Contractors and road authorities mow banks, ditches and dam faces that are too steep for a ride-on machine and dangerous on foot. They need a tracked remote-control slope mower that one person can unload, drive from a safe distance and service at the roadside. It works outdoors in wet grass, dust and vibration, and stands overnight on an open trailer. It must also pass under low guard rails and solar tables.

We sell from a catalogue to professional users, in the middle of the price range: cost matters, but downtime matters more. We are a sheet-metal and welding shop. Jigs are affordable, but dedicated moulds or press tools only for small pieces. Two fitters assemble the machines.

If the radio link fails, or someone presses a stop on the machine, it must halt, hold itself on the slope and stop its blades. Customers already own 24 V depot chargers, so its batteries must accept them.

| Need | Target or limit |
|---|---|
| Yearly volume | 300 |
| Cutting width | 800 mm |
| Cutter speed | 2280 rpm |
| Blade tip speed, by safety standard | 96.5 m/s at most |
| Cutting height | adjustable from the handset, 40 to 120 mm |
| Slope, any heading | 45 degrees |
| Speed up that slope | 2 km/h at least |
| Travel drive rating | 1600 W |
| Blades at rest after a stop | within 5 s |
| Radio control in clear sight | 100 m |
| Length x width, for the trailer bed | 1350 x 1500 mm at most |
| Height | 700 mm at most |
| Mass, fuelled | 300 kg at most |

## Design

**What 45 degrees asks**

I aim at 235 kg for the catalogue, but the parts add up to about 257 kg without fuel, so I size the loads at 257. A full tank adds 6 l x 0.75 kg/l = 4.5 kg, or 2%. On a 45 degree bank the weight along the slope is 257 x 9.81 x 0.707 = 1.78 kN, and the load into the ground is the same. Grip must therefore reach a coefficient of 1. Four tyres on wet grass will not give that. Rubber tracks with 13 mm lugs can dig in, but grip stays a matter for testing.

Each track is 130 mm wide and runs over 621 mm between idler and rear roller, which gives about 16 kPa on level ground. The track centres are 1164 mm apart, which helps across a slope and in turning.

**Engine on the deck, not on the frame**

The cutting height must change by at least 80 mm while the engine drives the cutter. An engine on top of the frame rails would start at 392 mm and end at 678 mm, leaving 22 mm for hood and cooling air under the height limit. It would also need a sliding shaft or a belt that follows the deck.

I stand a vertical-shaft engine on the deck, so the crankshaft drives the cutter directly. At the highest cut its shroud reaches 533 mm, well under the 629 mm hood. The price is that the lift raises about 94 kg instead of an empty deck.

**One 800 mm circle**

Two spindles of about 410 mm at 2280 rpm would reach only 49 m/s at the tip. One 800 mm circle reaches 95.5 m/s, just inside the limit of 96.5. It uses an 8 mm S355 bar with two swinging blades of 5 mm wear steel. A blade weighs about 0.26 kg with its centre 330 mm out, so it pulls with about 5 kN. Spigoted bushes locate the blades, and the bar's bores are machined in one set-up so that they run true.

An electromagnetic clutch with a spring brake sits between crank and bar. Cutter inertia gives 0.145 kg m² x 239 rad/s / 12 N m = 2.9 s to stop. The engine can start and charge with the blades still.

At 2280 rpm the engine gives 28 N m, or 6.7 kW. The generator may take 2.4 kW of that, leaving 4.3 kW for grass. This is the cost of direct drive: a 14 hp engine never reaches its full power here.

**Driving and holding the tracks**

Hydrostatic drive needs pumps on the moving engine or hoses to it, and brakes as well, because it creeps on a slope. Two electric gearmotors need a generator, batteries and a controller, but only cables run to the moving deck.

- Needed per track: 1.78 kN / 2 x 0.1 m sprocket pitch radius = 89 N m, or about 94 N m with running resistance.
- Available: 96 N m rated and 200 N m peak from an 800 W motor through 42:1.
- Holding: the 4 N m spring brake gives 168 N m at the sprocket.

Both motors together draw 66 A, clutch and brakes about 4 A. The 28 V, 2000 W generator gives 71 A; whether it still does when hot is to be tested. A belt on pitch diameters of 125 and 67 mm turns it at 4250 rpm, against the 3600 it needs.

The sprocket is a 10 mm S355 plate with ten teeth, bolted to a keyed hub. Rollers and idler turn on sealed 6204 bearings on fixed 20 mm axles. One bearing in each hub stops on the spacer, 1 mm short of its shoulder, so the axle nuts load inner rings and spacers, not balls.

**Side plates that carry the track beams**

Each track frame hangs outboard of the chassis. Suppose that on a cross slope the lower track takes everything: 1.78 kN up and 1.78 kN inward at the ground. At the rail's lower edge, 312 mm up and with the track 98 mm outboard, that is 1.78 x (312 - 98) = 381 N m. Over a plate 910 mm long and 5 mm thick this averages 100 MPa. I expect peaks near 150 MPa at the three webs, so the plate is S355. That does not help the welds against fatigue: their life is to be worked out, and the webs enlarged if it falls short. The rails are 80 x 40 x 3 box tube.

**Lifting 94 kg level**

Four cranks with 130 mm arms carry the deck as a parallelogram, and tie rods join front to rear. Holding the deck takes 94 x 9.81 x 0.13 = 120 N m with the arms level. The actuators push at a radius of 87 mm, and on level ground the worst point of the travel asks about 1.41 kN in total. On a slope that brings the lowered arms level, it is 120 N m / 0.076 m = 1.58 kN. That is more than one 1.5 kN actuator gives, so I fit two, one above each rail. A cross tube makes the front cranks move together. The actuators' self-locking screws hold the height without current.

The deck top is 3 mm sheet, too limp alone for an engine at 38 Hz. Two 40 mm ribs and four 30 mm bearers should raise its lowest mode to about 47 Hz, to be confirmed by a tap test.

**Made from sheet, tube and bar**

At 300 a year, laser-cut and folded sheet, sawn box tube and turned bar cost only programs and jigs. Bores for bearings and pivot bushes are finished after welding, because heat moves them. Covers are 1.5 mm DC01. The two lamp pods are small ASA mouldings, whose shape sheet would not give. The radio antenna lies in the right one, outside the steel.

Bought in are the tracks, gearmotors, engine, generator, clutch, actuators, batteries and controls.

**A box that the operator can reach**

Batteries and most of the electrics stand in one row in a box behind the rear cross member. Two 12 V blocks in series make the 24 V supply; a third starts the engine. A depot charger on the 24 V socket would leave that third block to the engine alone, so a small 24-to-12 V charger on the box's left end fills it whenever the 24 V side is being charged at above 26.5 V. It gives 3 A and, at about 85% efficiency, takes 3 x 14.4 / 0.85 / 28 = 1.8 A of the socket's 10 A. The stop button opens a self-holding loop, which also drops when the radio pulses cease. This drops the contactor, applies the track and blade brakes, and cuts spark and fuel.

Leads enter through membrane grommets. Engine, clutch and generator leads have loops for 100 mm of deck travel, and the lid's leads have loops so that it can be unhooked and put down.

**Putting it together and getting back in**

Weldments are coated first. Wheels and gearmotors go on the chassis while the deck is built up on a bench with engine, generator and cutter. The deck is hung on its pivot bolts, then the tracks are levered over slack idlers, which have 44 mm of take-up. Actuators, tank, box, bumper, tube frame and covers follow. For service the hood opens 105 degrees on gas springs, and five star knobs release the box lid.

**Check against the brief**

| Target | Verdict |
|---|---|
| 300 a year | suits the jigs and processes chosen; two fitters' assembly time is to be measured |
| 800 mm cut, 2280 rpm | met: tips 400 mm from the crank's axis, engine governed at 2280 rpm |
| Tip speed | 95.5 m/s at the governed speed; about 2300 rpm reaches the limit, so governor overshoot is to be tested, and a tighter governor fitted if it gets there |
| Cutting height | range met, 30 to 130 mm for the 40 to 120 asked; control from the handset to be tested |
| 45 degrees | marginal: 94 of 96 N m, nearly 96 with a full tank, and parked nose-up it tips at about 47 degrees, or 46 at the highest cut; the engine's oil supply at that angle is to be confirmed by its maker and tested |
| 2 km/h uphill | 2.7 km/h at 71 rpm; slip to be tested |
| 1600 W travel drive | met, 2 x 800 W |
| 24 V depot charging | a 24 V socket serves the two travel blocks and, through the 24-to-12 V charger, the starting block; the depot chargers' current is to be checked against the travel blocks' 12.3 Ah |
| Blades stopped in 5 s | 2.9 s calculated; link delay to be tested |
| Halts and holds after a stop or a lost link | missed straight up or down a 45 degree bank, where a sudden stop can tip it; brakes give 168 N m a track against 89 N m, to be tested once the relay board's firmware is written |
| 100 m radio | to be tested; the handset is still to be chosen |
| Length x width | met, 1198 mm at the lowest cut x 1338 mm over axle ends, of 1350 x 1500 |
| Height | met, 629 of 700 mm |
| Mass | about 262 kg with a full tank, within the 300 kg limit but over my 235 kg aim; to be weighed |
| Middle price | not costed; parts and hours are to be priced before release |
| One person unloads and services | drives off by radio, hood and box open by hand; changing blades, whose bolts are at best 220 mm behind the front flaps, is to be tried |
| Wet, dust, vibration, nights outdoors | not shown: the hood is slotted and the box breathes through open foam; spray, dust and shake tests must come first |

The small tipping margin comes partly from hanging the box behind the rear rollers. Starts and stops straight up a 45 degree bank must be gentle, and the handbook must say so. But a lost link closes the brakes at once, so before release the rear rollers must move back, beside the box, and the idlers forward, until a sudden stop from full speed at 45 degrees cannot tip it over, even at the highest cut; how far is to be worked out, within 1350 mm overall. Longer beams and tracks make turning harder and add weight, so the gearmotors need a slightly lower gear, for which 2.7 km/h leaves room. The track then wraps less of the sprocket, so whether it can jump teeth when the brakes close is to be tested. The model does not show these changes yet: it still has the rollers and idlers in their old places, the shorter beams and tracks, and the 42:1 gearmotors. At the highest cut only about 4 mm separates deck and box, and the actuators' limit switches are the only end stops. Their stroke and closed length must therefore be checked on delivery.

design.py (build123d, millimetres) builds the pieces and their assembly, and ends with product, the parts list, where each made piece names the folder of its shop programs. Its other words: bodies: what moves as one, the first standing still; joins: how the copies of a body hold; joints: a tree, each at 0 in the pose drawn; stops: copies that meet at the end of a range; loops: pins that close a linkage; couples: gears, screws, belts and cables; cables: drawn only; order: each copy with the way it comes from, and how far; show: about six seconds of the product at work; yearly: how many are made in a year; spec: the ratings, loads, sizes and flows of such a product; drives: what moves each axis; tolerances: datums, sizes and fits that matter, by piece. Part 1 of 5:

FILE: design.py
"""Tracked remote-control slope mower, 800 mm cut. x runs to the rear, y to the machine's right, z up."""
from bisect import bisect
from functools import cache
from itertools import accumulate
from math import acos, asin, atan2, cos, degrees, dist, hypot, pi, radians, sin, sqrt, tan

from build123d import *


LEFT, RIGHT = SIDES = (-1, 1)
SKIN, SKIN_BEND = 1.5, 1.5  # covers: thickness, inside radius
PLATE, PLATE_BEND = 4, 4  # chassis plates
CLEAR = {3: 3.4, 4: 4.5, 6: 6.6, 8: 9, 10: 11, 12: 13, 16: 16.5, 20: 20.5}  # bolt holes
PITCH = {3: 0.5, 4: 0.7, 5: 0.8, 6: 1, 8: 1.25, 10: 1.5, 12: 1.75, 16: 2, 20: 2.5}
RIVET_NUT = {6: (9, 10), 8: (11, 12)}  # hole, length as set
CLINCH = {4: (5.4, 7.9, 2), 6: (8.7, 11, 4)}  # hole, body, height
STANDOFF_D = 4.2

# Chassis
RAIL_W, RAIL_H, RAIL_WALL = 40, 80, 3
CROSS_WALL = 2
RAIL_Y, RAIL_Z, NOSE_X, RAIL_END, TAIL_X = 470, 352, -517, 100, 385
RAIL_IN, RAIL_OUT = RAIL_Y - RAIL_W / 2, RAIL_Y + RAIL_W / 2
RAIL_LOW, RAIL_TOP = RAIL_Z - RAIL_H / 2, RAIL_Z + RAIL_H / 2
REAR_MEMBER_Z = 325
RAIL_HOLES, TAIL_HOLES, SPARE_HOLE_D = [(-456, 370), (-426, 370)], [(336, 337), (366, 337)], 7
RAIL_CABLE_HOLE, RAIL_CABLE_D, RAIL_CABLE_BORE = (-166, 377), 14, 8
PLATE_Y, PLATE_FLANGE, PLATE_LOW = 486, (58, 34), 160  # flange: at the rear and the front
SIDE_T, SIDE_BEND = 5, 8  # the side plates bear the track beams in bending, 150 MPa across a 45 degree slope
PLATE_LOWER_EDGE = [(-525, RAIL_LOW), (-518, 283), (-165, PLATE_LOW), (345, PLATE_LOW), (TAIL_X, 205)]
WEB_T, WEB_XS, WEB_FOOT, WEB_HIGH = 6, (-146, 65, 300), 96, 74

# Running gear
TRACK_Y, TRACK_W, TRACK_LINKS = 582, 130, 32
BAND, BAND_EDGE, CORD, LUG_H, GUIDE_H = 12, 8, 10, 13, 26
GUIDE_IN, GUIDE_OUT, WINDOW_L = 9, 22, 36
LUG = [(-13, 63), (1, 63), (5, 43), (23, 33), (23, 18), (-11, 16), (-15, 36)]
SIPES, SIPE_PITCH, SIPE, WINDOW_SKIN, WINDOW_SLIT = 4, 5, 0.8, 2, (30, 1.6, 25)  # slit: length, width, degrees
ROLLER_R, IDLER_R, SPROCKET_R = 69, 103, 90
ROLLER_Z, IDLER_Z = LUG_H + BAND + ROLLER_R, LUG_H + BAND + IDLER_R
ROLLER_XS, IDLER_X, SPROCKET_X, SPROCKET_Z = (0, 318), -303, 170, 312
BEAM_HALF, BEAM_TOP, BEAM_LOW, BEAM_FRONT, BEAM_REAR, BEAM_HEEL = 41, 171, 70, -350, 315, 341
BEAM_Y, BEAM_IN = TRACK_Y + BEAM_HALF, BEAM_HALF - PLATE
BEAM_WIDE_X, IDLER_GAP_END, IDLER_GAP_W = -190, -160, 20
MUD_SLOT = (178, 538, 92, 10)
TAKE_UP_END, TAKE_UP_W = -173, 21
TAB_X, TAB_T, TAB_OUT, TAB_ABOVE, TAB_BELOW = -223, 6, 24, 22, 53
EYE_D, EYE_W, EYE_NECK, TENSION_L = 36, 20, 22.5, 115
AXLE_D, AXLE_SEAT, AXLE_NUT = 20, 19.98, 26
ROLLER_AXLE_L, IDLER_AXLE_L, AXLE_THREAD_L = 2 * (BEAM_HALF + AXLE_NUT), 2 * (BEAM_HALF + EYE_W + AXLE_NUT), 28
BEARING_D, BEARING_W, BEARING_RING, BEARING_SEAT = 47, 14, 28.6, 46.98  # ball bearing 6204 2RS
HUB_D, HUB_L, HUB_BORE, BEARING_RECESS, BEARING_FLOAT = 64, 68, 41, 3, 1  # the second bearing stops on the spacer, short of its shoulder
BEARING_DEPTH = BEARING_RECESS + BEARING_W
SPACER_D, SPACER_BORE, SPACER_COLLAR = 28, 20.2, (39, 6)  # the collar centres the spacer in the hub until the axle is in
SPACER_FLANGE_D, SPACER_NOSE, FORK_PLAY = 44, 1.5, 0.5  # the axle spacer's flange rides in the hub's mouth and bridges the take-up slot
DISC_T, DISC_OFF, WELD_PLAY = 8, 25, 0.3
WHEEL_T, IDLER_SLOT = 10, (64, 20, 24)  # slots: radius, width, degrees
TEETH, TOOTH_TIP, TOOTH_W, TOOTH_ROOT_W, TOOTH_PHASE = 10, 112, 16, 23, 22
SPROCKET_SLOT, SPROCKET_SLOT_PHASE = (52, 71, 40), 62  # inner and outer radius, degrees
SPROCKET_PCD, SPROCKET_BOLT_PHASE = 82, 24
PILOT_D, PILOT_L, FLANGE_D, FLANGE_T, DRIVE_HUB_NECK = 45, 20, 104, 12, 29
CAP_D = 34

# Gearmotor
GEARBOX_R, GEARBOX_OFFSET, GEARBOX_T, NECK_D, NECK_L = 55, 70, 62, 56, 48
GEARBOX_HOLES = [(x, y) for x in (-32, 32, GEARBOX_OFFSET + 32) for y in (-32, 32)]
MOTOR_D, MOTOR_L, BRAKE_D, BRAKE_L = 104, 140, 90, 42
DRIVE_D, DRIVE_KEY, DRIVE_KEY_DEPTH = 25, (8, 7, 45), 4  # key DIN 6885
GEARBOX_Y = PLATE_Y - SIDE_T
DRIVE_HUB_Y = TRACK_Y - WHEEL_T / 2  # the face that the sprocket lies on
DRIVE_SHOULDER = DRIVE_HUB_Y - FLANGE_T - DRIVE_HUB_NECK - GEARBOX_Y
DRIVE_END = DRIVE_HUB_Y + PILOT_L - 2 - GEARBOX_Y

# Lift
PIVOT_XS, PIVOT_Z = (-357, -36), 338
ARM, CRANK_T, CRANK_Y, CRANK_LEAN = 130, 8, 432, 5
PUSH_R, TIE_R, TORQUE_R = 87, 112, 144  # radii of actuator pin, tie rod and cross tube
TORQUE_D, TORQUE_WALL = 25, 2.5
BOSS_D, BOSS_L, BOSS_GAP, BUSH_D, SLEEVE_D = 44, 30, 1, 32, 25
BUSH_TIGHT = 0.04  # ISO 2795 bushes in H7 bores
BOSS_Y = RAIL_IN - BOSS_GAP - BOSS_L
SLEEVE_Y = BOSS_Y - BOSS_GAP
PIN_D, PIN_BUSH_D, PIN_BUSH_FLANGE, PIN_SLEEVE_L = 16, 20, 2, 11
HANGER_T, HANGER_FOOT, HANGER_WAIST, HANGER_R = 8, 70, 52, 18
HANGER_Y = CRANK_Y + CRANK_T / 2 + 0.5 - PIN_SLEEVE_L  # its outer face
HANGER_XS = [x + ARM for x in PIVOT_XS]
CLEVIS_D, CLEVIS_W, CLEVIS_FORK, CLEVIS_REACH, CLEVIS_ENGAGED = 10, 20, 40, 60, 16  # DIN 71752 10 x 40
TIE_ROD_L, TIE_THREAD_L = PIVOT_XS[1] - PIVOT_XS[0] - 2 * (CLEVIS_REACH - CLEVIS_ENGAGED), 35
ACTUATOR_PIN, ACTUATOR_Y, ACTUATOR_EYE, EYE_BORE = (-114, 420), 464, 14, 14
ACTUATOR_TANG, ACTUATOR_CAP, ACTUATOR_TUBE, ACTUATOR_D, ROD_D, ROD_L = 48, 72, 156, 30, 18, 140
ACTUATOR_GLAND, ACTUATOR_GLAND_L = 63, 24
ACTUATOR_MOTOR_D, ACTUATOR_MOTOR_UP = 36, 46
LUG_W, LUG_GAP = 30, 16
PUSH_SHOULDER = ACTUATOR_Y - ACTUATOR_EYE / 2 - 0.5 - CRANK_Y - CRANK_T / 2
CUT_LOW, CUT_HEIGHT, CUT_HIGH = 30, 100, 130

# Deck and cutter
DECK_T, DECK_BEND, DECK_Y, DECK_TOP, DECK_LOW = 3, 3, 460, 213, 88
DECK_PROFILE = [(-598, 199), (-582, DECK_TOP), (405, DECK_TOP), (434, 187)]
DECK_UNDER, DECK_IN = DECK_TOP - DECK_T, DECK_Y - DECK_T
DECK_SIDE = [(-578, DECK_UNDER), (-587, 201, 5), (-586, 182, 30), (-552, 122, 140), (-478, DECK_LOW, 130), (345, DECK_LOW, 70), (402, 145, 60), (422, 180, 10), (422, 190, 4), (400, DECK_UNDER)]
FLAP_RODS, FLAP_ROD_D, FLAP_ROD_TAP = [(-575, 196), (410, 184)], 12, 20
FLAPS, FLAP_PITCH, FLAP_W, FLAP_DROP, FLAP_T, FLAP_EYE = 8, 114, 112, 105, 2, 6.3
FLAP_HANG = 5.5  # a flap hangs with its weight under the rod
RIB_SIZE, RIB_WALL = 40, 3  # with the bearers the deck's lowest mode is 47 Hz, over the engine's 38
BEARER_SIZE, BEARER_WALL, BEARER_Y, BEARER_VENT_D, GENERATOR_BEARER_L = 30, 2, 150, 6, 190
BAY_X, BAY_L = sum(HANGER_XS) / 2, HANGER_XS[1] - HANGER_XS[0] - RIB_SIZE  # between the ribs
CUTTER_X, CUT_W = -87, 800
ENGINE_HOLE_D, ENGINE_BOLTS = 64, (127, 220)  # four bolts on a 254 circle
ENGINE_Z = DECK_TOP + PLATE
CRANK_D, CRANK_END, CRANK_KEY, CRANK_KEY_DEPTH = 25.4, ENGINE_Z - 80, (6.35, 6.35, 56), 3.2  # 1 inch shaft, 1/4 inch key
PULLEY_TOP, PULLEY_L, PULLEY_RIM, BELT_Z = 198, 28, 18, 189
CRANK_PULLEY_D, GENERATOR_PULLEY_D, PULLEY_HUB_D = 129, 71, 40  # SPZ grooves, pitch diameters 125 and 67
PULLEY_HOLES, PULLEY_HOLE_D, PULLEY_HOLE_R = 6, 22, 36
GROOVE_W, GROOVE_DEPTH, GROOVE_ANGLE, BELT_H = 9.7, 11, 36, 8
GENERATOR_X, GENERATOR_D, GENERATOR_H, GENERATOR_BOLTS = 205, 150, 150, 70
GENERATOR_SHAFT, GENERATOR_KEY, GENERATOR_KEY_DEPTH = 19, (6, 6, 22), 3.5
GENERATOR_PLATE, GENERATOR_SLOTS, GENERATOR_TRAVEL, GENERATOR_CUTOUT = (150, 260), (96, 226), 30, (124, 96)
JACK_UP, JACK_TAIL, JACK_GAP = 16, 90, 29  # belt tension screw
GUARD_X, GUARD_Y, GUARD_FLANGE, GUARD_LOW, GUARD_T, GUARD_SCREW_XS = (-200, 330), 72, 26, 156, 2, (-185, 52, 316)
BLADE_T, BLADE_W, BLADE_PIVOT, BLADE_BEVEL, BLADE_EDGE = 5, 60, 270, 25, 85
BAR_T, BAR_W, BAR_END_R, BAR_PCD, BAR_PILOT_D = 8, 90, 28, 70, 40
BAR_Z = CUT_HEIGHT + BLADE_T + 0.5
BAR_TOP = BAR_Z + BAR_T
BLADE_BUSH_D, BLADE_BUSH_FLANGE, BLADE_SPIGOT_D, SPIGOT_PLAY, BLADE_WASHER = 26, (38, 3), 18, 0.04, (13, 30, 6)
CLUTCH_D, CLUTCH_TOP, CLUTCH_SPLIT, CLUTCH_SLEEVE_D, CLUTCH_FLANGE, CLUTCH_WEB_Z = 110, PULLEY_TOP - PULLEY_RIM, 150, 35, (90, 14), 120
CLUTCH_STOP, CLUTCH_STOP_R, CLUTCH_STOP_PLAY = (20, 44, 6), 80, 1.5  # holds the coil against turning, loosely as its maker asks
CLUTCH_LEAD_X, CLUTCH_LEAD_D, CLUTCH_LEAD_BORE = 52, 16, 10
TAIL_PIPE_D, TAIL_PIPE_Z, TAIL_PIPE_END = 26, 257, -590  # blows out ahead of the bumper, 12 under the front member at the highest cut
TANK, TANK_AT, TANK_WALL, TANK_GROOVE, TANK_OUTLET = (220, 200, 170), (BAY_X, 280), 3, 4, (-70, -55, 12)
STRAP_W, STRAP_T, STRAP_FOOT, TANK_PAD, BATTERY_PAD, TANK_STRAP_Y = 30, 2, 26, 2, 4, 310
TANK_WAIST = (TANK[0] - 2 * TANK_GROOVE, TANK[2] - TANK_GROOVE)

# Tube frame and bumper
TUBE, TUBE_WALL = 30, 2
HOOP_X, HOOP_Y, HOOP_KNEE_Z, HOOP_TOP_Y, FRAME_TOP = 360, 478, 539, 390, 583
TOP_RAIL_Y, BROW_X, POST_X, SLOPE = 376, -295, -508, 27
FRAME_FOOT, FOOT_L, FOOT_W, FOOT_HOLE = RAIL_TOP + PLATE, 62, 40, 14
HOOP_BOLT = (305, 447)
FRAME_TAB_W, FRAME_TAB_REACH = 24, 16
BUMPER_W, BUMPER_H, BUMPER_Z, BUMPER_KNEE, BUMPER_TIP, BUMPER_GAP = 25, 50, 341, 543, (-518, 634), 12
BUMPER_X = NOSE_X - RAIL_W / 2 - BUMPER_GAP - BUMPER_W / 2
BUMPER_BOLT_YS, BUMPER_SPACER_D, SOCKET_HOLE_D, PLUG_TIGHT = (-430, -200, 200, 430), 29, 24, 0.06

# Covers
COVER_Y, COVER_LOW, COVER_SHOULDER, COVER_RIDGE, COVER_BROW, COVER_CHEEK, COVER_NOSE = 487, 399, 542, 567, -300, -428, -512
COVER_IN, COVER_REAR = TOP_RAIL_Y + TUBE / 2 + 1, HOOP_X - TUBE / 2 - 1
ACTUATOR_NOTCH = (-286, -97, 446)
LOUVRE_W, LOUVRE_PITCH, LOUVRE_SLANT, LOUVRE_X, LOUVRE_TOP, LOUVRE_MID, LOUVRE_LOW = 9, 23.6, 0.55, -316, 509, 465, 420
LOUVRE_FIRST_TOP, LOUVRES = 485, (3, 9, 8)  # long, short, long
TOP_LOUVRES, TOP_LOUVRE_PITCH, TOP_LOUVRE_FROM, TOP_LOUVRE_TO = 15, 27, (-115, 409), (-68, 471)
GILLS, GILL_PITCH, GILL = 4, 31.5, [(-392, 403), (-386, 403), (-320, 472), (-337, 472)]
COVER_BOLT_X, SIDE_BOLT_Z, NOSE_BOLT_Z = -221, 465, 428
PANEL_Y, PANEL_BOLT_XS, SLOPE_BOLT_X = TOP_RAIL_Y - TUBE / 2 - 1, (-205, 326), -440
HATCH_Y, HATCH_REAR, HATCH_FRONT = 285, 262, -285
GRIP_X, GRIP = -484, (45, 110)  # lets fingers under the hood's chin
BULKHEAD_X, BULKHEAD_LOW, BULKHEAD_BOLT_Y = 370, 419, 212
HOOD_TOP, HOOD_Y, HOOD_REAR, HOOD_BROW, HOOD_NOSE = 629, 265, 233, -296, (-395, 150)
HOOD_RIM, HOOD_CHIN, HOOD_LIP = (-301, 311, 595), (-472, 246), 9
RIM_T, RIM_DROP = 2, 1.35  # the lip is a welded strip
HOOD_SLOTS, HOOD_SLOT_PITCH, HOOD_SLOT_W, HOOD_SLOT_FROM, HOOD_SLOT_TO = 30, 14.8, 6, (-259, 302), (-245, 279)
FRONT_GRILLE = [(-368, 152), (-295, 232), (-228, 195)]
MID_GRILLE = [(-88, 150), (-15, 232), (45, 152)]
HOOD_RECESS = [(-258, 250), (-197, 165), (-117, 165), (-45, 250)]
RECESS_PLATE = [(-268, 258), (-196, 158), (-115, 158), (-30, 258)]
GRILLE_T, GRILLE_LAP, GRILLE_SLOT, GRILLE_PITCH, GRILLE_BAR = 1, 10, 3, 7, 6
HINGE_X, HINGE_Z, HINGE_Y, HINGE_L, HINGE_D, HINGE_LEAF, HINGE_BOLTS, HINGE_REACH, HOOD_OPENS = 279, 587, 143, 104, 9, 2, 52, 23, 105
BUFFER_X, CARRIER_T, CARRIER_W, CARRIER_FRONT = -260, 6, 80, 290
SPRING_FOOT, SPRING_HEAD, SPRING_Y, BALL_UP = (199, 600), (-12, 604), 252, 12  # gas springs: past centre when shut, 24 N m with the hood's weight when open
SPRING_D, SPRING_TUBE, SPRING_ROD_D, SPRING_ROD_L, SPRING_ARM_T, SPRING_LUG = 15, 172, 6, 160, 6, (-13, 72)
CLIP, CLIP_WINDOW, HOOD_LEAD_Y, HOOD_CLIP_XS = (16, 26, 20), (20, 14), 185, (-150, 90, 180)  # cable clips
MEMBER_CLIP_YS, MEMBER_CLIP_Z, BULKHEAD_CLIP_YS, BULKHEAD_CLIP_Z = (-300, -100, 130, 300), 345, (70, 200, 290), 445
POD_INSET, POD_BEVEL, POD_DRAFT, POD_DEEP, POD_POCKET_DEPTH, LENS_DEPTH, LENS_T, LAMP_DEPTH = 2, 9, 3, 90, 14, 4, 3, 14
POD = [(24, 570), (22, 603), (30, 620), (63, 624), (148, 589), (153, 570), (143, 551), (144, 508)]
LENS = [(47, 588), (70, 601), (126, 578), (120, 554)]
POD_POCKET = [(27.5, 607.5), (32, 617.5), (60, 621), (60, 609)]
POD_WALL, POD_RIB, POD_PILOT, POD_PILOT_DEPTH, POD_SCREW_SPAN, POD_SCREW_DOWN, POD_WIRE_D = 2.5, (14, 6), 2.4, 7.5, 48, 4, 12
LAMP_AT, LAMP_LEAN, LAMP_WINDOW, LAMP_LEAD_D = (92, 580), 22, (38, 12), 4
BRACKET_T, BRACKET_GAP, BRACKET_UPRIGHT, BRACKET_FOOT, BRACKET_NECK = 1.5, 0.3, (18, 38), (32, 58), 8  # takes the lamp's heat to the hood
ANTENNA_DEPTH = 42

# Control box
BOX_Y, BOX_LOW, BOX_TOP, BOX_BROW, BOX_REAR, BOX_CHIN, BOX_T = 428, 256, 446, 461, 557, 389, 2
BOX_FLANGE, BOX_LIP, BOX_EAR_Y, BOX_IN, BOX_FLOOR = 44, 18, 388, BOX_Y - BOX_T, BOX_LOW + BOX_T
BOX_TOE, BOX_TOE_DROP = 44, 9
BOX_BOLT_YS, LID_HOOK = (-405, -60, 60, 405), 12
TOP_KNOB, REAR_KNOB_Y, REAR_KNOB_Z = (408, 398), 410, 283
CONTROLS_DOWN, STOP_Y, SELECTOR_Y, DISPLAY_Y, BUTTON_Y = 52, 172, 236, 295, 352
PANEL_HOLE_D, DISPLAY_HOLE, STOP_COLLAR_H = 22.5, (28, 54), 13
SOCKET_AT, SOCKET_SCREWS, SOCKET_D, EARTH_AT, SPARE_SCREW_AT = (425, 399), 44, 24, (468, 385), (423, 372)
CHARGER, CHARGER_AT, CHARGER_SCREWS = (50, 54, 26), (518, 340), 68  # charges the starting block from the 24 V side
BOX_VENTS = [(476, 389), (476, 348)]
GEAR_X = 471  # the row of batteries and electrics
BATTERY, BATTERY_YS, BATTERY_POLES = (151, 98, 95), (-336, -238, -140), (-50, 28, 10)
CRADLE_Z, CRADLE_LIP, CRADLE_PAD = BOX_FLOOR + SKIN, 16, 2
DIN_Y, DIN_L, BREAKER_YS, TERMINAL_Y = 10, 134, (-28, 4), 40
CONTROLLER, CONTROLLER_Y = (130, 110, 45), 135
BOARD, BOARD_Y, BOARD_T, BOARD_CORNER, STANDOFF_L = (150, 100), 310, 1.6, 3, 10
BOARD_HOLES, PLUG_ROW = [(u, v) for u in (-70, 0, 70) for v in (-45, 45)], 42
INLET_PLUGS, OUTLET_PLUGS = {"supply": -57, "fan": -37.5, "lid": -19, "receiver": 21}, {"actuators": -51, "lamps": -25.5, "contactor": 12, "clutch": 27.5, "engine": 51}
WALL_Z, CONTACTOR_Y, FAN_Y, FAN, FAN_SCREWS, FILTER_T = 402, 20, 235, (60, 25), 50, 6
GROMMET_YS, GROMMET_D, GROMMET_BORE = (-336, 108, 162, -160, 385), 32, 26
RECEIVER_Y, RECEIVER_SCREWS = 212, 70
FUSES_Y, FUSES, FUSES_SCREWS, POLE_FUSE_H = -55, (44, 40, 30), 56, 10
AIR_OUT_Y, BOX_DRAIN_YS, BOX_DRAIN_D = -230, (-336, 405), 8
LOOP_XS, LOOP_YS, LOOP_Z, LOOP_PITCH = (474, 542), (222, 412), 332, 6  # service loops of the lid's leads

X, Y, Z = Vector(1, 0, 0), Vector(0, 1, 0), Vector(0, 0, 1)
ON_BASE = (Align.CENTER, Align.CENTER, Align.MIN)


# ---------------------------------------------------------------- features
class Outline(BaseSketchObject):
    """A polygon of corners (u, v), or (u, v, radius) where rounded."""

    def __init__(self, *corners, mode=Mode.ADD):
        face = Face(Wire.make_polygon([Vector(*c[:2]) for c in corners]))
        for u, v, radius in (c for c in corners if len(c) == 3):
            face = face.fillet_2d(radius, [face.vertices().sort_by_distance((u, v, 0))[0]])
        super().__init__(face if face.normal_at().Z > 0 else -face, mode=mode)


def tangent_angles(circles):
    """For circles (u, v, radius) listed counter-clockwise: the way outward on the straight that leaves each."""
    return [atan2(b[1] - a[1], b[0] - a[0]) - acos((a[2] - b[2]) / dist(a[:2], b[:2])) for a, b in zip(circles, [*circles[1:], circles[0]])]


def rim(circle, angle):
    return Vector(circle[0] + circle[2] * cos(angle), circle[1] + circle[2] * sin(angle))


class Wrap(BaseSketchObject):
    """What a taut band round these circles encloses."""

    def __init__(self, *circles, grow=0, mode=Mode.ADD):
        circles = [(u, v, radius + grow) for u, v, radius in circles]
        angles, edges = tangent_angles(circles), []
        for k, circle in enumerate(circles):
            start, end = angles[k - 1], angles[k]
            edges.append(Edge.make_three_point_arc(rim(circle, start), rim(circle, start + (end - start) % (2 * pi) / 2), rim(circle, end)))
            edges.append(Edge.make_line(rim(circle, end), rim(circles[(k + 1) % len(circles)], end)))
        super().__init__(Face(Wire(edges)), mode=mode)


def sides_of(panel):
    return list(zip(panel, [*panel[1:], panel[0]]))


def normal_of(panel):
    return sum((Vector(a).cross(Vector(b)) for a, b in sides_of(panel)), Vector()).normalized()


class Folded(BasePartObject):
    """A sheet-metal feature. Panels are the corners of its outer skin, which on the first panel faces outward.
    Each further panel is bent from the first one that it shares an edge with; other shared edges are open seams."""

    def __init__(self, thickness, radius, outward, *panels):
        panels, bends = [list(p) for p in panels], []
        if normal_of(panels[0]).dot(outward) < 0:
            panels[0].reverse()
        for k, panel in enumerate(panels[1:], 1):
            a, b = next(e for p in panels[:k] for e in sides_of(p) if e[0] in panel and e[1] in panel)
            if (a, b) in sides_of(panel):
                panel.reverse()
            bends.append((a, b))
        normals = {e: normal_of(p) for p in panels for e in sides_of(p)}
        way = {(a, b): (Vector(b) - Vector(a)).normalized() for a, b in normals}
        turn = {(a, b): atan2(n.cross(normals[b, a]).dot(way[a, b]), n.dot(normals[b, a])) for (a, b), n in normals.items() if (b, a) in normals}
        skin_radius = {e: radius + thickness * (turn[e] > 0) for a, b in bends for e in ((a, b), (b, a))}
        setback = {e: skin_radius[e] * tan(abs(t) / 2) if e in skin_radius else thickness * tan(t / 2) + 0.15 for e, t in turn.items()}
        solids, trimmed, relieved = [], {}, set()
        for panel in panels:
            edges, corners = sides_of(panel), []
            for before, after in zip([edges[-1], *edges], edges):
                skew = normals[after].cross(way[before]).dot(way[after])
                corners.append(Vector(after[0]) + (way[after] * setback.get(before, 0) - way[before] * setback.get(after, 0)) / skew)
                if before in skin_radius and after in skin_radius:
                    relieved.add(after[0])
            trimmed.update(zip(edges, sides_of(corners)))
            solids.append(Solid.extrude(Face(Wire.make_polygon(corners)), normals[edges[0]] * -thickness))
        for a, b in bends:
            along, out, (start, end), (far_end, far_start) = way[a, b], normals[a, b], trimmed[a, b], trimmed[b, a]
            start += along * (max((far_start - start).dot(along), 0) + thickness * (a in relieved))
            end += along * (min((far_end - end).dot(along), 0) - thickness * (b in relieved))
            section = Face(Wire.make_polygon([start, end, end - out * thickness, start - out * thickness]))
            hand = 1 if turn[a, b] > 0 else -1
            solids.append(Solid.revolve(section, degrees(abs(turn[a, b])), Axis(start - out * skin_radius[a, b] * hand, along * hand)))
        super().__init__(solids[0].fuse(*solids[1:]))


def strip(profile, half):
    """Panels of a sheet that has one profile (x, z) from y = -half to half."""
    return [[(a[0], -half, a[1]), (b[0], -half, b[1]), (b[0], half, b[1]), (a[0], half, a[1])] for a, b in zip(profile, profile[1:])]


class Tube(BasePartObject):
    """Box section along X from 0 to length, w along Y and h along Z, its ends mitred about Z."""

    def __init__(self, w, h, wall, length, start=0, end=0):
        with BuildPart(mode=Mode.PRIVATE) as tube:
            with BuildSketch(Plane.YZ.offset(-w)):
                RectangleRounded(w, h, 2 * wall)
                RectangleRounded(w - 2 * wall, h - 2 * wall, wall, mode=Mode.SUBTRACT)
            extrude(amount=length + 2 * w)
            with BuildSketch():
                Outline(*[(x + y * tan(radians(mitre)), y) for x, y, mitre in ((0, -w, start), (length, -w, end), (length, w, end), (0, w, start))])
            extrude(amount=h, both=True, mode=Mode.INTERSECT)
        super().__init__(tube.part)


def mitred(path, plane):
    """The tubes of a centre line (u, v) in a plane: for each its place, and its length and two mitres."""
    headings = [degrees(atan2(b[1] - a[1], b[0] - a[0])) for a, b in zip(path, path[1:])]
    half_turns = [0, *[((b - a + 180) % 360 - 180) / 2 for a, b in zip(headings, headings[1:])], 0]
    return [(plane.location * Pos(*path[k]) * Rot(0, 0, h), (dist(path[k], path[k + 1]), half_turns[k], -half_turns[k + 1])) for k, h in enumerate(headings)]


def turned(profile):
    """The section (radius, z) of a round piece, to revolve about Z."""
    with BuildSketch(Plane.XZ) as section:
        Outline(*profile)
    return section.sketch


def ring_profile(bore, outside, length, edge=0.3):
    r, big = bore / 2, outside / 2
    return [(r + edge, 0), (big - edge, 0), (big, edge), (big, length - edge), (big - edge, length), (r + edge, length), (r, length - edge), (r, edge)]


def drill(seats, d, depth):
    with Locations(*seats):
        Hole(d / 2, depth)


def keyway(bore, key, depth_in_shaft):
    """Broaches a keyway toward +X through the piece."""
    Box(bore / 2 + key[1] - depth_in_shaft + 0.3, key[0], 400, align=(Align.MIN, Align.CENTER, Align.CENTER), mode=Mode.SUBTRACT)


def seat(at, out, along=None):
    """A place on a face: Z points out of it."""
    return Plane(origin=at, x_dir=along, z_dir=out).location


def pair(at, out, along=X):
    """A seat on the right and its image on the left, the left one first."""
    return [seat(*[(v[0], side * v[1], v[2]) for v in map(tuple, (at, out, along))]) for side in SIDES]


def behind(seats, depth):
    """The places of nuts, so far behind these seats."""
    return [s * Pos(0, 0, -depth) * Rot(180, 0, 0) for s in seats]


def shifted(seats, z):
    return [s * Pos(0, 0, z) for s in seats]


def upright(y, thickness, x=0, z=0):
    """The place of a plate that is drawn in (x, z), with its middle at y."""
    return Plane.XZ.offset(-y - thickness / 2).location * Pos(x, z)


def grid(size, at=(0, 0)):
    return [(at[0] + i * size[0] / 2, at[1] + j * size[1] / 2) for i in SIDES for j in SIDES]


def both_halves(half):
    return [*half, *[(x, -y) for x, y in reversed(half)]]


class Facet(Plane):
    """A sloping face through three corners, its Z upward."""

    def __init__(self, a, b, c):
        normal = normal_of([a, b, c])
        super().__init__(origin=a, x_dir=Vector(b) - Vector(a), z_dir=normal if normal.Z > 0 else -normal)

    def over(self, x, y):
        n, o = self.z_dir, self.origin
        return (x, y, o.Z - (n.X * (x - o.X) + n.Y * (y - o.Y)) / n.Z)

    def uv(self, x, y):
        return tuple(self.to_local_coords(Vector(self.over(x, y))))[:2]


# ---------------------------------------------------------------- places
TRACK_WHEELS = [(IDLER_X, IDLER_Z, IDLER_R), (ROLLER_XS[1], ROLLER_Z, ROLLER_R), (SPROCKET_X, SPROCKET_Z, SPROCKET_R)]
ROLLERS = [upright(side * TRACK_Y, 0, x, ROLLER_Z) for side in SIDES for x in ROLLER_XS]
IDLERS = [upright(side * TRACK_Y, 0, IDLER_X, IDLER_Z) for side in SIDES]
WHEELS = ROLLERS + IDLERS
FLIPS = (Rot(0, 0, 0), Rot(180, 0, 0))
TENSION_EYES = [idler * flip * Pos(0, 0, BEAM_HALF) for idler in IDLERS for flip in FLIPS]
TENSION_TABS = [seat((TAB_X - TAB_T / 2 * face, side * TRACK_Y + face * BEAM_HALF, IDLER_Z), X * face, Y * face) for side in SIDES for face in (-1, 1)]
TENSION_LINES = [seat((TAB_X, side * TRACK_Y + face * (BEAM_HALF + EYE_W / 2), IDLER_Z), X, Z) for side in SIDES for face in (-1, 1)]
AXLE_NUTS = [wheel * flip * Pos(0, 0, BEAM_HALF + EYE_W * (k >= len(ROLLERS))) for k, wheel in enumerate(WHEELS) for flip in FLIPS]
GEARBOXES = pair((SPROCKET_X, GEARBOX_Y, SPROCKET_Z), Y)
GEARBOX_BOLTS = [g * Pos(x, y, SIDE_T) for g in GEARBOXES for x, y in GEARBOX_HOLES]
DRIVE_HUBS = [seat((SPROCKET_X, side * DRIVE_HUB_Y, SPROCKET_Z), Y * side, X) for side in SIDES]
SPROCKETS = [upright(side * TRACK_Y, WHEEL_T, SPROCKET_X, SPROCKET_Z) for side in SIDES]
HUB_TURNS = [Rot(0, 0, -side * SPROCKET_BOLT_PHASE) for side in SIDES]
SPROCKET_BOLTS = [hub * turn * Rot(0, 0, 90 * k) * Pos(SPROCKET_PCD / 2, 0, WHEEL_T) for hub, turn in zip(DRIVE_HUBS, HUB_TURNS) for k in range(4)]


def on_crank(radius):
    """A point of a crank's upper arm, from its pivot."""
    return (-radius * sin(radians(CRANK_LEAN)), radius * cos(radians(CRANK_LEAN)))


def crank_point(k, radius, y):
    return (PIVOT_XS[k] + on_crank(radius)[0], y, PIVOT_Z + on_crank(radius)[1])


def crank_angle(cut_height):
    return degrees(asin((cut_height - CUT_HEIGHT) / ARM))


def actuator_length(cut_height):
    lean = radians(CRANK_LEAN + crank_angle(cut_height))
    return dist(ACTUATOR_PIN, (PIVOT_XS[0] - PUSH_R * sin(lean), PIVOT_Z + PUSH_R * cos(lean)))


CRANKS = [(k, side) for k in range(2) for side in SIDES]
PIVOT_BOLTS = [s for x in PIVOT_XS for s in pair((x, RAIL_OUT, PIVOT_Z), Y)]
BOSSES = [s for x in PIVOT_XS for s in pair((x, BOSS_Y, PIVOT_Z), Y)]
HANGER_PINS = [s for x in HANGER_XS for s in pair((x, HANGER_Y, PIVOT_Z), Y)]
CLEVISES = [seat(crank_point(k, TIE_R, side * CRANK_Y), Y * -side, X * (1 - 2 * k)) for k, side in CRANKS]
TIE_RODS = [seat(Vector(crank_point(0, TIE_R, side * CRANK_Y)) + X * (CLEVIS_REACH - CLEVIS_ENGAGED), X, Z) for side in SIDES]
PUSH_PINS = pair(crank_point(0, PUSH_R, CRANK_Y + CRANK_T / 2), Y)
ACTUATOR_WAY = (Vector(crank_point(0, PUSH_R, 0)) - Vector(ACTUATOR_PIN[0], 0, ACTUATOR_PIN[1])).normalized()
ACTUATORS = [seat((ACTUATOR_PIN[0], side * ACTUATOR_Y, ACTUATOR_PIN[1]), Y.cross(ACTUATOR_WAY), ACTUATOR_WAY) for side in SIDES]
ACTUATOR_PINS = pair((ACTUATOR_PIN[0], ACTUATOR_Y + LUG_GAP / 2 + PLATE, ACTUATOR_PIN[1]), Y)

ENGINE = Pos(CUTTER_X, 0, ENGINE_Z)
GENERATOR = Pos(GENERATOR_X, 0, ENGINE_Z)
ENGINE_SEATS = [seat((x, y, DECK_UNDER), -Z) for x, y in grid(ENGINE_BOLTS, (CUTTER_X, 0))]
GENERATOR_SEATS = [seat((x, y, DECK_TOP), -Z) for x, y in grid((GENERATOR_BOLTS, GENERATOR_BOLTS), (GENERATOR_X, 0))]
SLIDE_SEATS = [seat((x, y, ENGINE_Z), Z) for x, y in grid(GENERATOR_SLOTS, (GENERATOR_X, 0))]
JACK = seat((GENERATOR_X + JACK_TAIL, 0, ENGINE_Z + JACK_UP), X, Y)
JACK_TAB = JACK * Pos(0, 0, PLATE + JACK_GAP)
GUARD_SEATS = [seat((x, side * (GUARD_Y + GUARD_FLANGE / 2 + 1), DECK_UNDER - GUARD_T), -Z) for x in GUARD_SCREW_XS for side in SIDES]
TANK_SEATS = [seat((TANK_AT[0] + end * (TANK_WAIST[0] / 2 + STRAP_FOOT - 8), TANK_STRAP_Y, DECK_TOP + STRAP_T), Z) for end in SIDES]
FLAP_SCREWS = [s for x, z in FLAP_RODS for s in pair((x, DECK_Y, z), Y)]
FLAP_PLACES = [Pos(x, (k - (FLAPS - 1) / 2) * FLAP_PITCH, z) * Rot(0, 0, 180 * end) * Rot(0, -FLAP_HANG, 0) for end, (x, z) in enumerate(FLAP_RODS) for k in range(FLAPS)]
BLADES = [Pos(CUTTER_X, 0, CUT_HEIGHT) * Rot(0, 0, 90 + 180 * k) * Pos(BLADE_PIVOT, 0) for k in range(2)]
BAR_HOLES = grid((BAR_PCD / sqrt(2), BAR_PCD / sqrt(2)))
BAR_SEATS = [seat((CUTTER_X + x, y, BAR_Z), -Z) for x, y in BAR_HOLES]
CLUTCH = Pos(CUTTER_X, 0, 0)
CLUTCH_LEAD_HOLE = Pos(CLUTCH_LEAD_X, 0, DECK_UNDER)

TUBE_TOP = FRAME_TOP - TUBE / 2
KNEE_X = BROW_X + TUBE / 2 * tan(radians(SLOPE / 2))
HOOP = mitred([(HOOP_Y, FRAME_FOOT), (HOOP_Y, HOOP_KNEE_Z), (HOOP_TOP_Y, TUBE_TOP), (-HOOP_TOP_Y, TUBE_TOP), (-HOOP_Y, HOOP_KNEE_Z)], Plane.YZ)
TOP_RAIL = mitred([(HOOP_X - TUBE / 2, TUBE_TOP), (KNEE_X, TUBE_TOP), (POST_X, TUBE_TOP - (KNEE_X - POST_X) * tan(radians(SLOPE))), (POST_X, FRAME_FOOT)], Plane.XZ)
BUMPER = mitred([BUMPER_TIP, (BUMPER_X, BUMPER_KNEE), (BUMPER_X, -BUMPER_KNEE), (BUMPER_TIP[0], -BUMPER_TIP[1])], Plane.XY.offset(BUMPER_Z))
BUMPER_SEATS = [seat((BUMPER_X + BUMPER_W / 2 - TUBE_WALL, y, BUMPER_Z), -X) for y in BUMPER_BOLT_YS]
FRONT_FEET = pair((NOSE_X + 3, TOP_RAIL_Y + 38, FRAME_FOOT), Z, -Y)
REAR_FEET = pair((*HOOP_BOLT, FRAME_FOOT), Z, X)


def on_slope(x, z_at_brow=FRAME_TOP, brow=BROW_X):
    return z_at_brow - (brow - x) * tan(radians(SLOPE))


def beside_tube(toward, out, face_y):
    """The y of a cover bolt whose tab just meets a tube's side at face_y."""
    return face_y - (toward * FRAME_TAB_REACH - out * (SKIN + PLATE)).Y


SHOULDER_FRONT, SHOULDER_REAR = (COVER_BROW, COVER_Y, COVER_SHOULDER), (COVER_REAR, COVER_Y, COVER_SHOULDER)
RIDGE_FRONT, CHEEK_TOP = (BROW_X, COVER_IN, COVER_RIDGE), (COVER_CHEEK, COVER_Y, on_slope(COVER_CHEEK, COVER_SHOULDER, COVER_BROW))
COVER_ROOF, COVER_SLOPE = Facet(SHOULDER_FRONT, SHOULDER_REAR, RIDGE_FRONT), Facet(CHEEK_TOP, SHOULDER_FRONT, RIDGE_FRONT)
NOSE_WAY = Vector(COVER_NOSE - COVER_CHEEK, COVER_IN - COVER_Y).normalized()
NOSE_BOLT = Vector(COVER_CHEEK, COVER_Y, NOSE_BOLT_Z) + NOSE_WAY * ((beside_tube(NOSE_WAY, NOSE_WAY.cross(Z), COVER_IN - 1) - COVER_Y) / NOSE_WAY.Y)
REAR_BOLT_X = HOOP_X - TUBE / 2 - FRAME_TAB_REACH
COVER_SEATS = [
    *pair(COVER_ROOF.over(COVER_BOLT_X, beside_tube(-COVER_ROOF.y_dir, COVER_ROOF.z_dir, COVER_IN - 1)), COVER_ROOF.z_dir, -COVER_ROOF.y_dir),
    *pair(COVER_ROOF.over(REAR_BOLT_X, (COVER_IN + COVER_Y) / 2 - 10), COVER_ROOF.z_dir),
    *pair((REAR_BOLT_X, COVER_Y, SIDE_BOLT_Z), Y),
    *pair(NOSE_BOLT, NOSE_WAY.cross(Z), NOSE_WAY),
]
PANEL_BOLT_Y, FRONT_X = TOP_RAIL_Y - TUBE / 2 - FRAME_TAB_REACH, POST_X - TUBE / 2
SLOPE_OUT = (-sin(radians(SLOPE)), 0, cos(radians(SLOPE)))
PANEL_SEATS = [
    *[s for x in PANEL_BOLT_XS for s in pair((x, PANEL_BOLT_Y, FRAME_TOP), Z, Y)],
    seat((REAR_BOLT_X, 0, FRAME_TOP), Z, X),
    *pair((SLOPE_BOLT_X, PANEL_BOLT_Y, on_slope(SLOPE_BOLT_X)), SLOPE_OUT, Y),
    *pair((FRONT_X, PANEL_BOLT_Y, NOSE_BOLT_Z), -X, Y),
]
BULKHEAD_SEATS = [
    *pair((BULKHEAD_X, BULKHEAD_BOLT_Y, FRAME_TOP - TUBE - FRAME_TAB_REACH), X, Z),
    *pair((BULKHEAD_X, HOOP_Y - TUBE / 2 - FRAME_TAB_REACH, SIDE_BOLT_Z), X, Y),
]
FRAME_TABS = shifted(COVER_SEATS + PANEL_SEATS + BULKHEAD_SEATS, -SKIN)

HOOD_A, HOOD_B, HOOD_E = (HOOD_BROW, HOOD_Y, HOOD_TOP), (*HOOD_NOSE, HOOD_TOP), (HOOD_REAR, HOOD_Y, HOOD_TOP)
HOOD_CORNER, HOOD_SIDE = Facet(HOOD_B, HOOD_A, HOOD_RIM), Facet(HOOD_A, HOOD_E, HOOD_RIM)
HOOD_TAIL = Facet((HOOD_REAR, 0, HOOD_TOP), (HINGE_X, 0, HINGE_Z), HOOD_E)
HOOD_EDGE = [HOOD_CORNER.over(*HOOD_CHIN), HOOD_RIM, (HOOD_REAR + (HINGE_X - HOOD_REAR) * (HOOD_TOP - HOOD_RIM[2]) / (HOOD_TOP - HINGE_Z), *HOOD_RIM[1:])]
HINGES = [Pos(HINGE_X, side * HINGE_Y, HINGE_Z) for side in SIDES]
HINGE_BOLT_YS = [side * HINGE_Y + k * HINGE_BOLTS / 2 for side in SIDES for k in SIDES]
HOOD_HINGE_SEATS = [seat(Vector(HINGE_X, y, HINGE_Z) - HOOD_TAIL.x_dir * HINGE_REACH, HOOD_TAIL.z_dir, Y) for y in HINGE_BOLT_YS]
PANEL_HINGE_SEATS = [seat((HINGE_X + HINGE_REACH, y, FRAME_TOP), Z, Y) for y in HINGE_BOLT_YS]
CARRIERS = [Pos(0, side * HINGE_Y, FRAME_TOP - SKIN - HINGE_LEAF) for side in SIDES]
SPRING_WAY = Vector(SPRING_HEAD[0] - SPRING_FOOT[0], 0, SPRING_HEAD[1] - SPRING_FOOT[1]).normalized()
BALL_STUDS = [s for x, z in (SPRING_FOOT, SPRING_HEAD) for s in pair((x, SPRING_Y, z), -Y, SPRING_WAY)]
HOOD_CLIPS = [*pair((HOOD_CLIP_XS[0], HOOD_LEAD_Y, HOOD_TOP - SKIN - GRILLE_T), -Z), *pair((HOOD_CLIP_XS[1], HOOD_LEAD_Y, HOOD_TOP - SKIN), -Z), seat((HOOD_CLIP_XS[2], 0, HOOD_TOP - SKIN), -Z, X)]
MEMBER_CLIPS = [seat((TAIL_X - RAIL_W, y, MEMBER_CLIP_Z), -X, Y) for y in MEMBER_CLIP_YS]
BULKHEAD_CLIPS = [seat((BULKHEAD_X - SKIN, y, BULKHEAD_CLIP_Z), -X, Y) for y in BULKHEAD_CLIP_YS]
POD_WAY = Vector(HOOD_CHIN[0] - HOOD_RIM[0], HOOD_CHIN[1] - HOOD_RIM[1]).normalized()
POD_OUT = POD_WAY.cross(Z)
POD_FACE = Plane(origin=Vector(*HOOD_RIM[:2]) - POD_OUT * POD_INSET, x_dir=POD_WAY, z_dir=POD_OUT)


def under_pod(along, z):
    """Where the hood lies behind a point of the pod's face."""
    return HOOD_CORNER.intersect(Axis(POD_FACE.from_local_coords((along, z)), POD_OUT))


PODS = [pair(POD_FACE.origin, POD_OUT, -POD_WAY)[0], POD_FACE.location]
POD_FOOT = Plane(POD_FACE.location.inverse() * HOOD_CORNER.location)
POD_UPHILL = POD_OUT.cross(HOOD_CORNER.z_dir).cross(HOOD_CORNER.z_dir)
POD_WIRES = pair(under_pod(*LAMP_AT), HOOD_CORNER.z_dir, POD_UPHILL)
POD_SEATS = behind([wire * Pos(-POD_SCREW_DOWN, k * POD_SCREW_SPAN / 2) for k in SIDES for wire in POD_WIRES], SKIN)
POD_PILOTS = shifted(POD_SEATS, -SKIN - BRACKET_T)
LAMPS = pair(POD_FACE.from_local_coords((*LAMP_AT, -LAMP_DEPTH - POD_WALL - BRACKET_GAP)), POD_OUT, POD_WAY * cos(radians(LAMP_LEAN)) - Z * sin(radians(LAMP_LEAN)))
LENSES = [PODS[0] * Pos(0, 0, -LENS_DEPTH) * Rot(0, 180, 0), PODS[1] * Pos(0, 0, -LENS_DEPTH - LENS_T)]

POD_SLOPE, ROOF_WAY = tan(radians(POD_DRAFT)), (Vector(POD[4]) - Vector(POD[3])).normalized()
ROOF_OUT = Z.cross(ROOF_WAY)
ANTENNA = PODS[1] * seat((Vector(POD[3]) + Vector(POD[4])) / 2 + ROOF_OUT * ((ANTENNA_DEPTH - POD_BEVEL) * POD_SLOPE - POD_WALL) - Z * ANTENNA_DEPTH, -ROOF_OUT - Z * POD_SLOPE, ROOF_WAY)

BOX_SEATS = [seat((TAIL_X + BOX_T, y, REAR_MEMBER_Z), X) for y in BOX_BOLT_YS]

KNOB_SEATS = [*pair((*TOP_KNOB, BOX_TOP), Z), *[seat((BOX_REAR, k * REAR_KNOB_Y, REAR_KNOB_Z), X) for k in (-1, 0, 1)]]
LID_SLOPE = Facet((BOX_BROW, 0, BOX_TOP), (BOX_REAR, 0, BOX_CHIN), (BOX_BROW, BOX_Y, BOX_TOP))
STOP, SELECTOR, DISPLAY, BUTTON = [LID_SLOPE.location * Pos(CONTROLS_DOWN, y) for y in (STOP_Y, SELECTOR_Y, DISPLAY_Y, BUTTON_Y)]
SOCKET, EARTH, SPARE_SCREW = [seat((x, -BOX_Y, z), -Y, X) for x, z in (SOCKET_AT, EARTH_AT, SPARE_SCREW_AT)]
SOCKET_SEATS = [SOCKET * Pos(k * SOCKET_SCREWS / 2, 0, 2) for k in SIDES]
STARTER_CHARGER = seat((CHARGER_AT[0], -BOX_IN, CHARGER_AT[1]), Y, X)
CHARGER_SEATS = [seat((CHARGER_AT[0], -BOX_Y, CHARGER_AT[1] + k * CHARGER_SCREWS / 2), -Y, X) for k in SIDES]
BATTERY_PACK = (len(BATTERY_YS) * BATTERY[1], BATTERY[2])
CLAMP_SEATS = [seat((GEAR_X, BATTERY_YS[1] + end * (BATTERY_PACK[0] / 2 + STRAP_FOOT - 8), CRADLE_Z + STRAP_T), Z) for end in SIDES]
DIN_SEATS = [seat((GEAR_X, DIN_Y + end * (DIN_L / 2 - 8), BOX_FLOOR + 1), Z) for end in SIDES]
CONTROLLER_HOLES = grid((CONTROLLER[0] - 12, CONTROLLER[1] - 12))
CONTROLLER_SEATS = [seat((GEAR_X + x, CONTROLLER_Y + y, BOX_FLOOR + 3), Z) for x, y in CONTROLLER_HOLES]
RELAY_BOARD = Pos(GEAR_X, BOARD_Y, BOX_LOW + STANDOFF_L) * Rot(0, 0, -90)
STANDOFFS = [RELAY_BOARD * Pos(u, v, -STANDOFF_L) for u, v in BOARD_HOLES]
CONTACTOR, COOLING_FAN, FUSE_BOX, AIR_OUT = [seat((TAIL_X + BOX_T, y, WALL_Z), X, Y) for y in (CONTACTOR_Y, FAN_Y, FUSES_Y, AIR_OUT_Y)]
FUSE_SEATS = [FUSE_BOX * Pos(0, k * FUSES_SCREWS / 2, 3) for k in SIDES]
CONTACTOR_SEATS = [CONTACTOR * Pos(k * 34, 0, 3) for k in SIDES]
FAN_SEATS = [COOLING_FAN * Pos(x, y, FAN[1]) for x, y in grid((FAN_SCREWS, FAN_SCREWS))]
GROMMETS = [seat((TAIL_X, y, WALL_Z), X, Y) for y in GROMMET_YS]
RECEIVER = Pos(GEAR_X, RECEIVER_Y, BOX_FLOOR) * Rot(0, 0, 90)
RECEIVER_SEATS = [RECEIVER * Pos(0, k * RECEIVER_SCREWS / 2, 3) for k in SIDES]
REAR_MEMBER = Pos(TAIL_X - RAIL_W / 2, -GEARBOX_Y, REAR_MEMBER_Z) * Rot(0, 0, 90)
FRONT_MEMBER = Pos(NOSE_X, -RAIL_Y, RAIL_Z) * Rot(0, 0, 90)

# Rivet nuts and clinch nuts
FRONT_NUTS, REAR_NUTS, FLANGE_NUTS = shifted(BUMPER_SEATS, -TUBE_WALL - BUMPER_GAP) + shifted(FRONT_FEET, -PLATE), shifted(BOX_SEATS, -BOX_T), shifted(REAR_FEET, -PLATE)
DECK_NUTS = shifted(GUARD_SEATS, -GUARD_T) + shifted(TANK_SEATS, -STRAP_T)
TRAY_NUTS = [*[seat((s.position.X, s.position.Y, BOX_LOW), -Z) for s in DIN_SEATS + CONTROLLER_SEATS + RECEIVER_SEATS], *[seat((TAIL_X, s.position.Y, s.position.Z), -X) for s in CONTACTOR_SEATS + FUSE_SEATS + FAN_SEATS]]


def within(place, seats):
    """Seats as a piece at that place sees them."""
    return [place.inverse() * s for s in seats]


def left_hand(piece, plane=Plane.XZ):
    with BuildPart() as image:
        add(mirror(piece, about=plane, mode=Mode.PRIVATE))
    return image.part


# ---------------------------------------------------------------- chassis
RIGHT_RAIL = Pos(NOSE_X, RAIL_Y, RAIL_Z)
RAIL_CUT, FRONT_MEMBER_CUT, REAR_MEMBER_CUT = (RAIL_END - NOSE_X, -45, 0), (2 * RAIL_Y, -45, 45), (2 * GEARBOX_Y, 0, 0)
RAIL_DRILLING = [  # seats, diameter
    (within(RIGHT_RAIL, PIVOT_BOLTS[1::2]), CLEAR[16]),
    (within(RIGHT_RAIL, behind(PIVOT_BOLTS[1::2], RAIL_W)), SLEEVE_D),
    (within(RIGHT_RAIL, [seat((x, RAIL_OUT, z), Y) for x, z in RAIL_HOLES]), SPARE_HOLE_D),
    (within(RIGHT_RAIL, [seat((RAIL_CABLE_HOLE[0], RAIL_OUT, RAIL_CABLE_HOLE[1]), Y)]), RAIL_CABLE_D),
]
FRONT_MEMBER_DRILLING = [(within(FRONT_MEMBER, FRONT_NUTS), RIVET_NUT[8][0])]
REAR_MEMBER_DRILLING = [(within(REAR_MEMBER, REAR_NUTS), RIVET_NUT[8][0])]


def box_section(w, h, wall, cut, drilling=()):
    with BuildPart() as member:
        Tube(w, h, wall, *cut)
        for seats, d in drilling:
            drill(seats, d, 2 * wall)
    return member.part


def make_right_rail():
    return box_section(RAIL_W, RAIL_H, RAIL_WALL, RAIL_CUT, RAIL_DRILLING)


def make_left_rail():
    return left_hand(make_right_rail())


def make_front_member():
    return box_section(RAIL_W, RAIL_H, CROSS_WALL, FRONT_MEMBER_CUT, FRONT_MEMBER_DRILLING)


def make_rear_member():
    return box_section(RAIL_W, RAIL_H, CROSS_WALL, REAR_MEMBER_CUT, REAR_MEMBER_DRILLING)


@cache
def make_right_side_plate():
    top = [(TAIL_X, PLATE_Y, RAIL_TOP), (RAIL_END, PLATE_Y, RAIL_TOP)]
    wall = [*[(x, PLATE_Y, z) for x, z in PLATE_LOWER_EDGE], *top, (RAIL_END, PLATE_Y, RAIL_LOW)]
    with BuildPart() as plate:
        Folded(SIDE_T, SIDE_BEND, Y, wall, [*top, *[(x, PLATE_Y - wide, z) for (x, _, z), wide in zip(top, PLATE_FLANGE)][::-1]])
        drill(GEARBOXES[1:], NECK_D + WELD_PLAY, SIDE_T)
        drill(GEARBOX_BOLTS[len(GEARBOX_HOLES):], CLEAR[8], SIDE_T)
        drill([seat((x, PLATE_Y, z), Y) for x, z in TAIL_HOLES], SPARE_HOLE_D, SIDE_T)
        drill(FLANGE_NUTS[1:], RIVET_NUT[8][0], SIDE_T)
    return plate.part


def make_left_side_plate():
    return left_hand(make_right_side_plate())


def beam_cuts():
    """Axle holes, take-up slot and rounded corners, the same in the beam and its inner cheek."""
    with BuildSketch() as cuts:
        Outline((BEAM_FRONT - 9, BEAM_LOW - 9), (BEAM_HEEL + 9, BEAM_LOW - 9), (BEAM_HEEL + 9, IDLER_Z), (BEAM_FRONT - 9, IDLER_Z))
        Outline((BEAM_FRONT, BEAM_LOW, 20), (BEAM_HEEL, BEAM_LOW, 18), (BEAM_REAR, BEAM_TOP), (BEAM_FRONT, BEAM_TOP), mode=Mode.SUBTRACT)
        with Locations((TAKE_UP_END, IDLER_Z)):
            RectangleRounded(TAKE_UP_END - BEAM_FRONT + 9, TAKE_UP_W, 2, align=(Align.MAX, Align.CENTER))
        with Locations(*[(x, ROLLER_Z) for x in ROLLER_XS]):
            Circle(CLEAR[20] / 2)
    return cuts.sketch


@cache
def make_right_beam():
    edge = [(BEAM_FRONT, BEAM_Y, BEAM_TOP), (BEAM_REAR, BEAM_Y, BEAM_TOP)]
    top = [*edge, (BEAM_REAR, PLATE_Y, BEAM_TOP), (BEAM_WIDE_X, PLATE_Y, BEAM_TOP), (BEAM_FRONT, TRACK_Y - BEAM_HALF - 6, BEAM_TOP)]
    with BuildPart() as beam:
        Folded(PLATE, PLATE_BEND, Z, top, [*edge, (BEAM_HEEL, BEAM_Y, BEAM_LOW), (BEAM_FRONT, BEAM_Y, BEAM_LOW)])
        extrude(Plane.XZ.offset(-BEAM_Y) * beam_cuts(), PLATE, mode=Mode.SUBTRACT)
        with BuildSketch(Plane.XY.offset(BEAM_TOP)):
            with Locations((IDLER_GAP_END, TRACK_Y)):
                RectangleRounded(IDLER_GAP_END - BEAM_FRONT + 9, IDLER_GAP_W, 4, align=(Align.MAX, Align.CENTER))
            with Locations(MUD_SLOT[:2]):
                SlotOverall(MUD_SLOT[2], MUD_SLOT[3])
        extrude(amount=-PLATE, mode=Mode.SUBTRACT)
    return beam.part


def make_left_beam():
    return left_hand(make_right_beam())


def make_beam_cheek():
    with BuildPart() as cheek:
        with BuildSketch():
            Outline((BEAM_FRONT, BEAM_LOW), (BEAM_HEEL, BEAM_LOW), (BEAM_REAR, BEAM_TOP), (BEAM_FRONT, BEAM_TOP))
            add(beam_cuts(), mode=Mode.SUBTRACT)
        extrude(amount=PLATE)
        split(bisect_by=Plane.XZ.offset(PLATE - BEAM_TOP), keep=Keep.TOP)
    return cheek.part
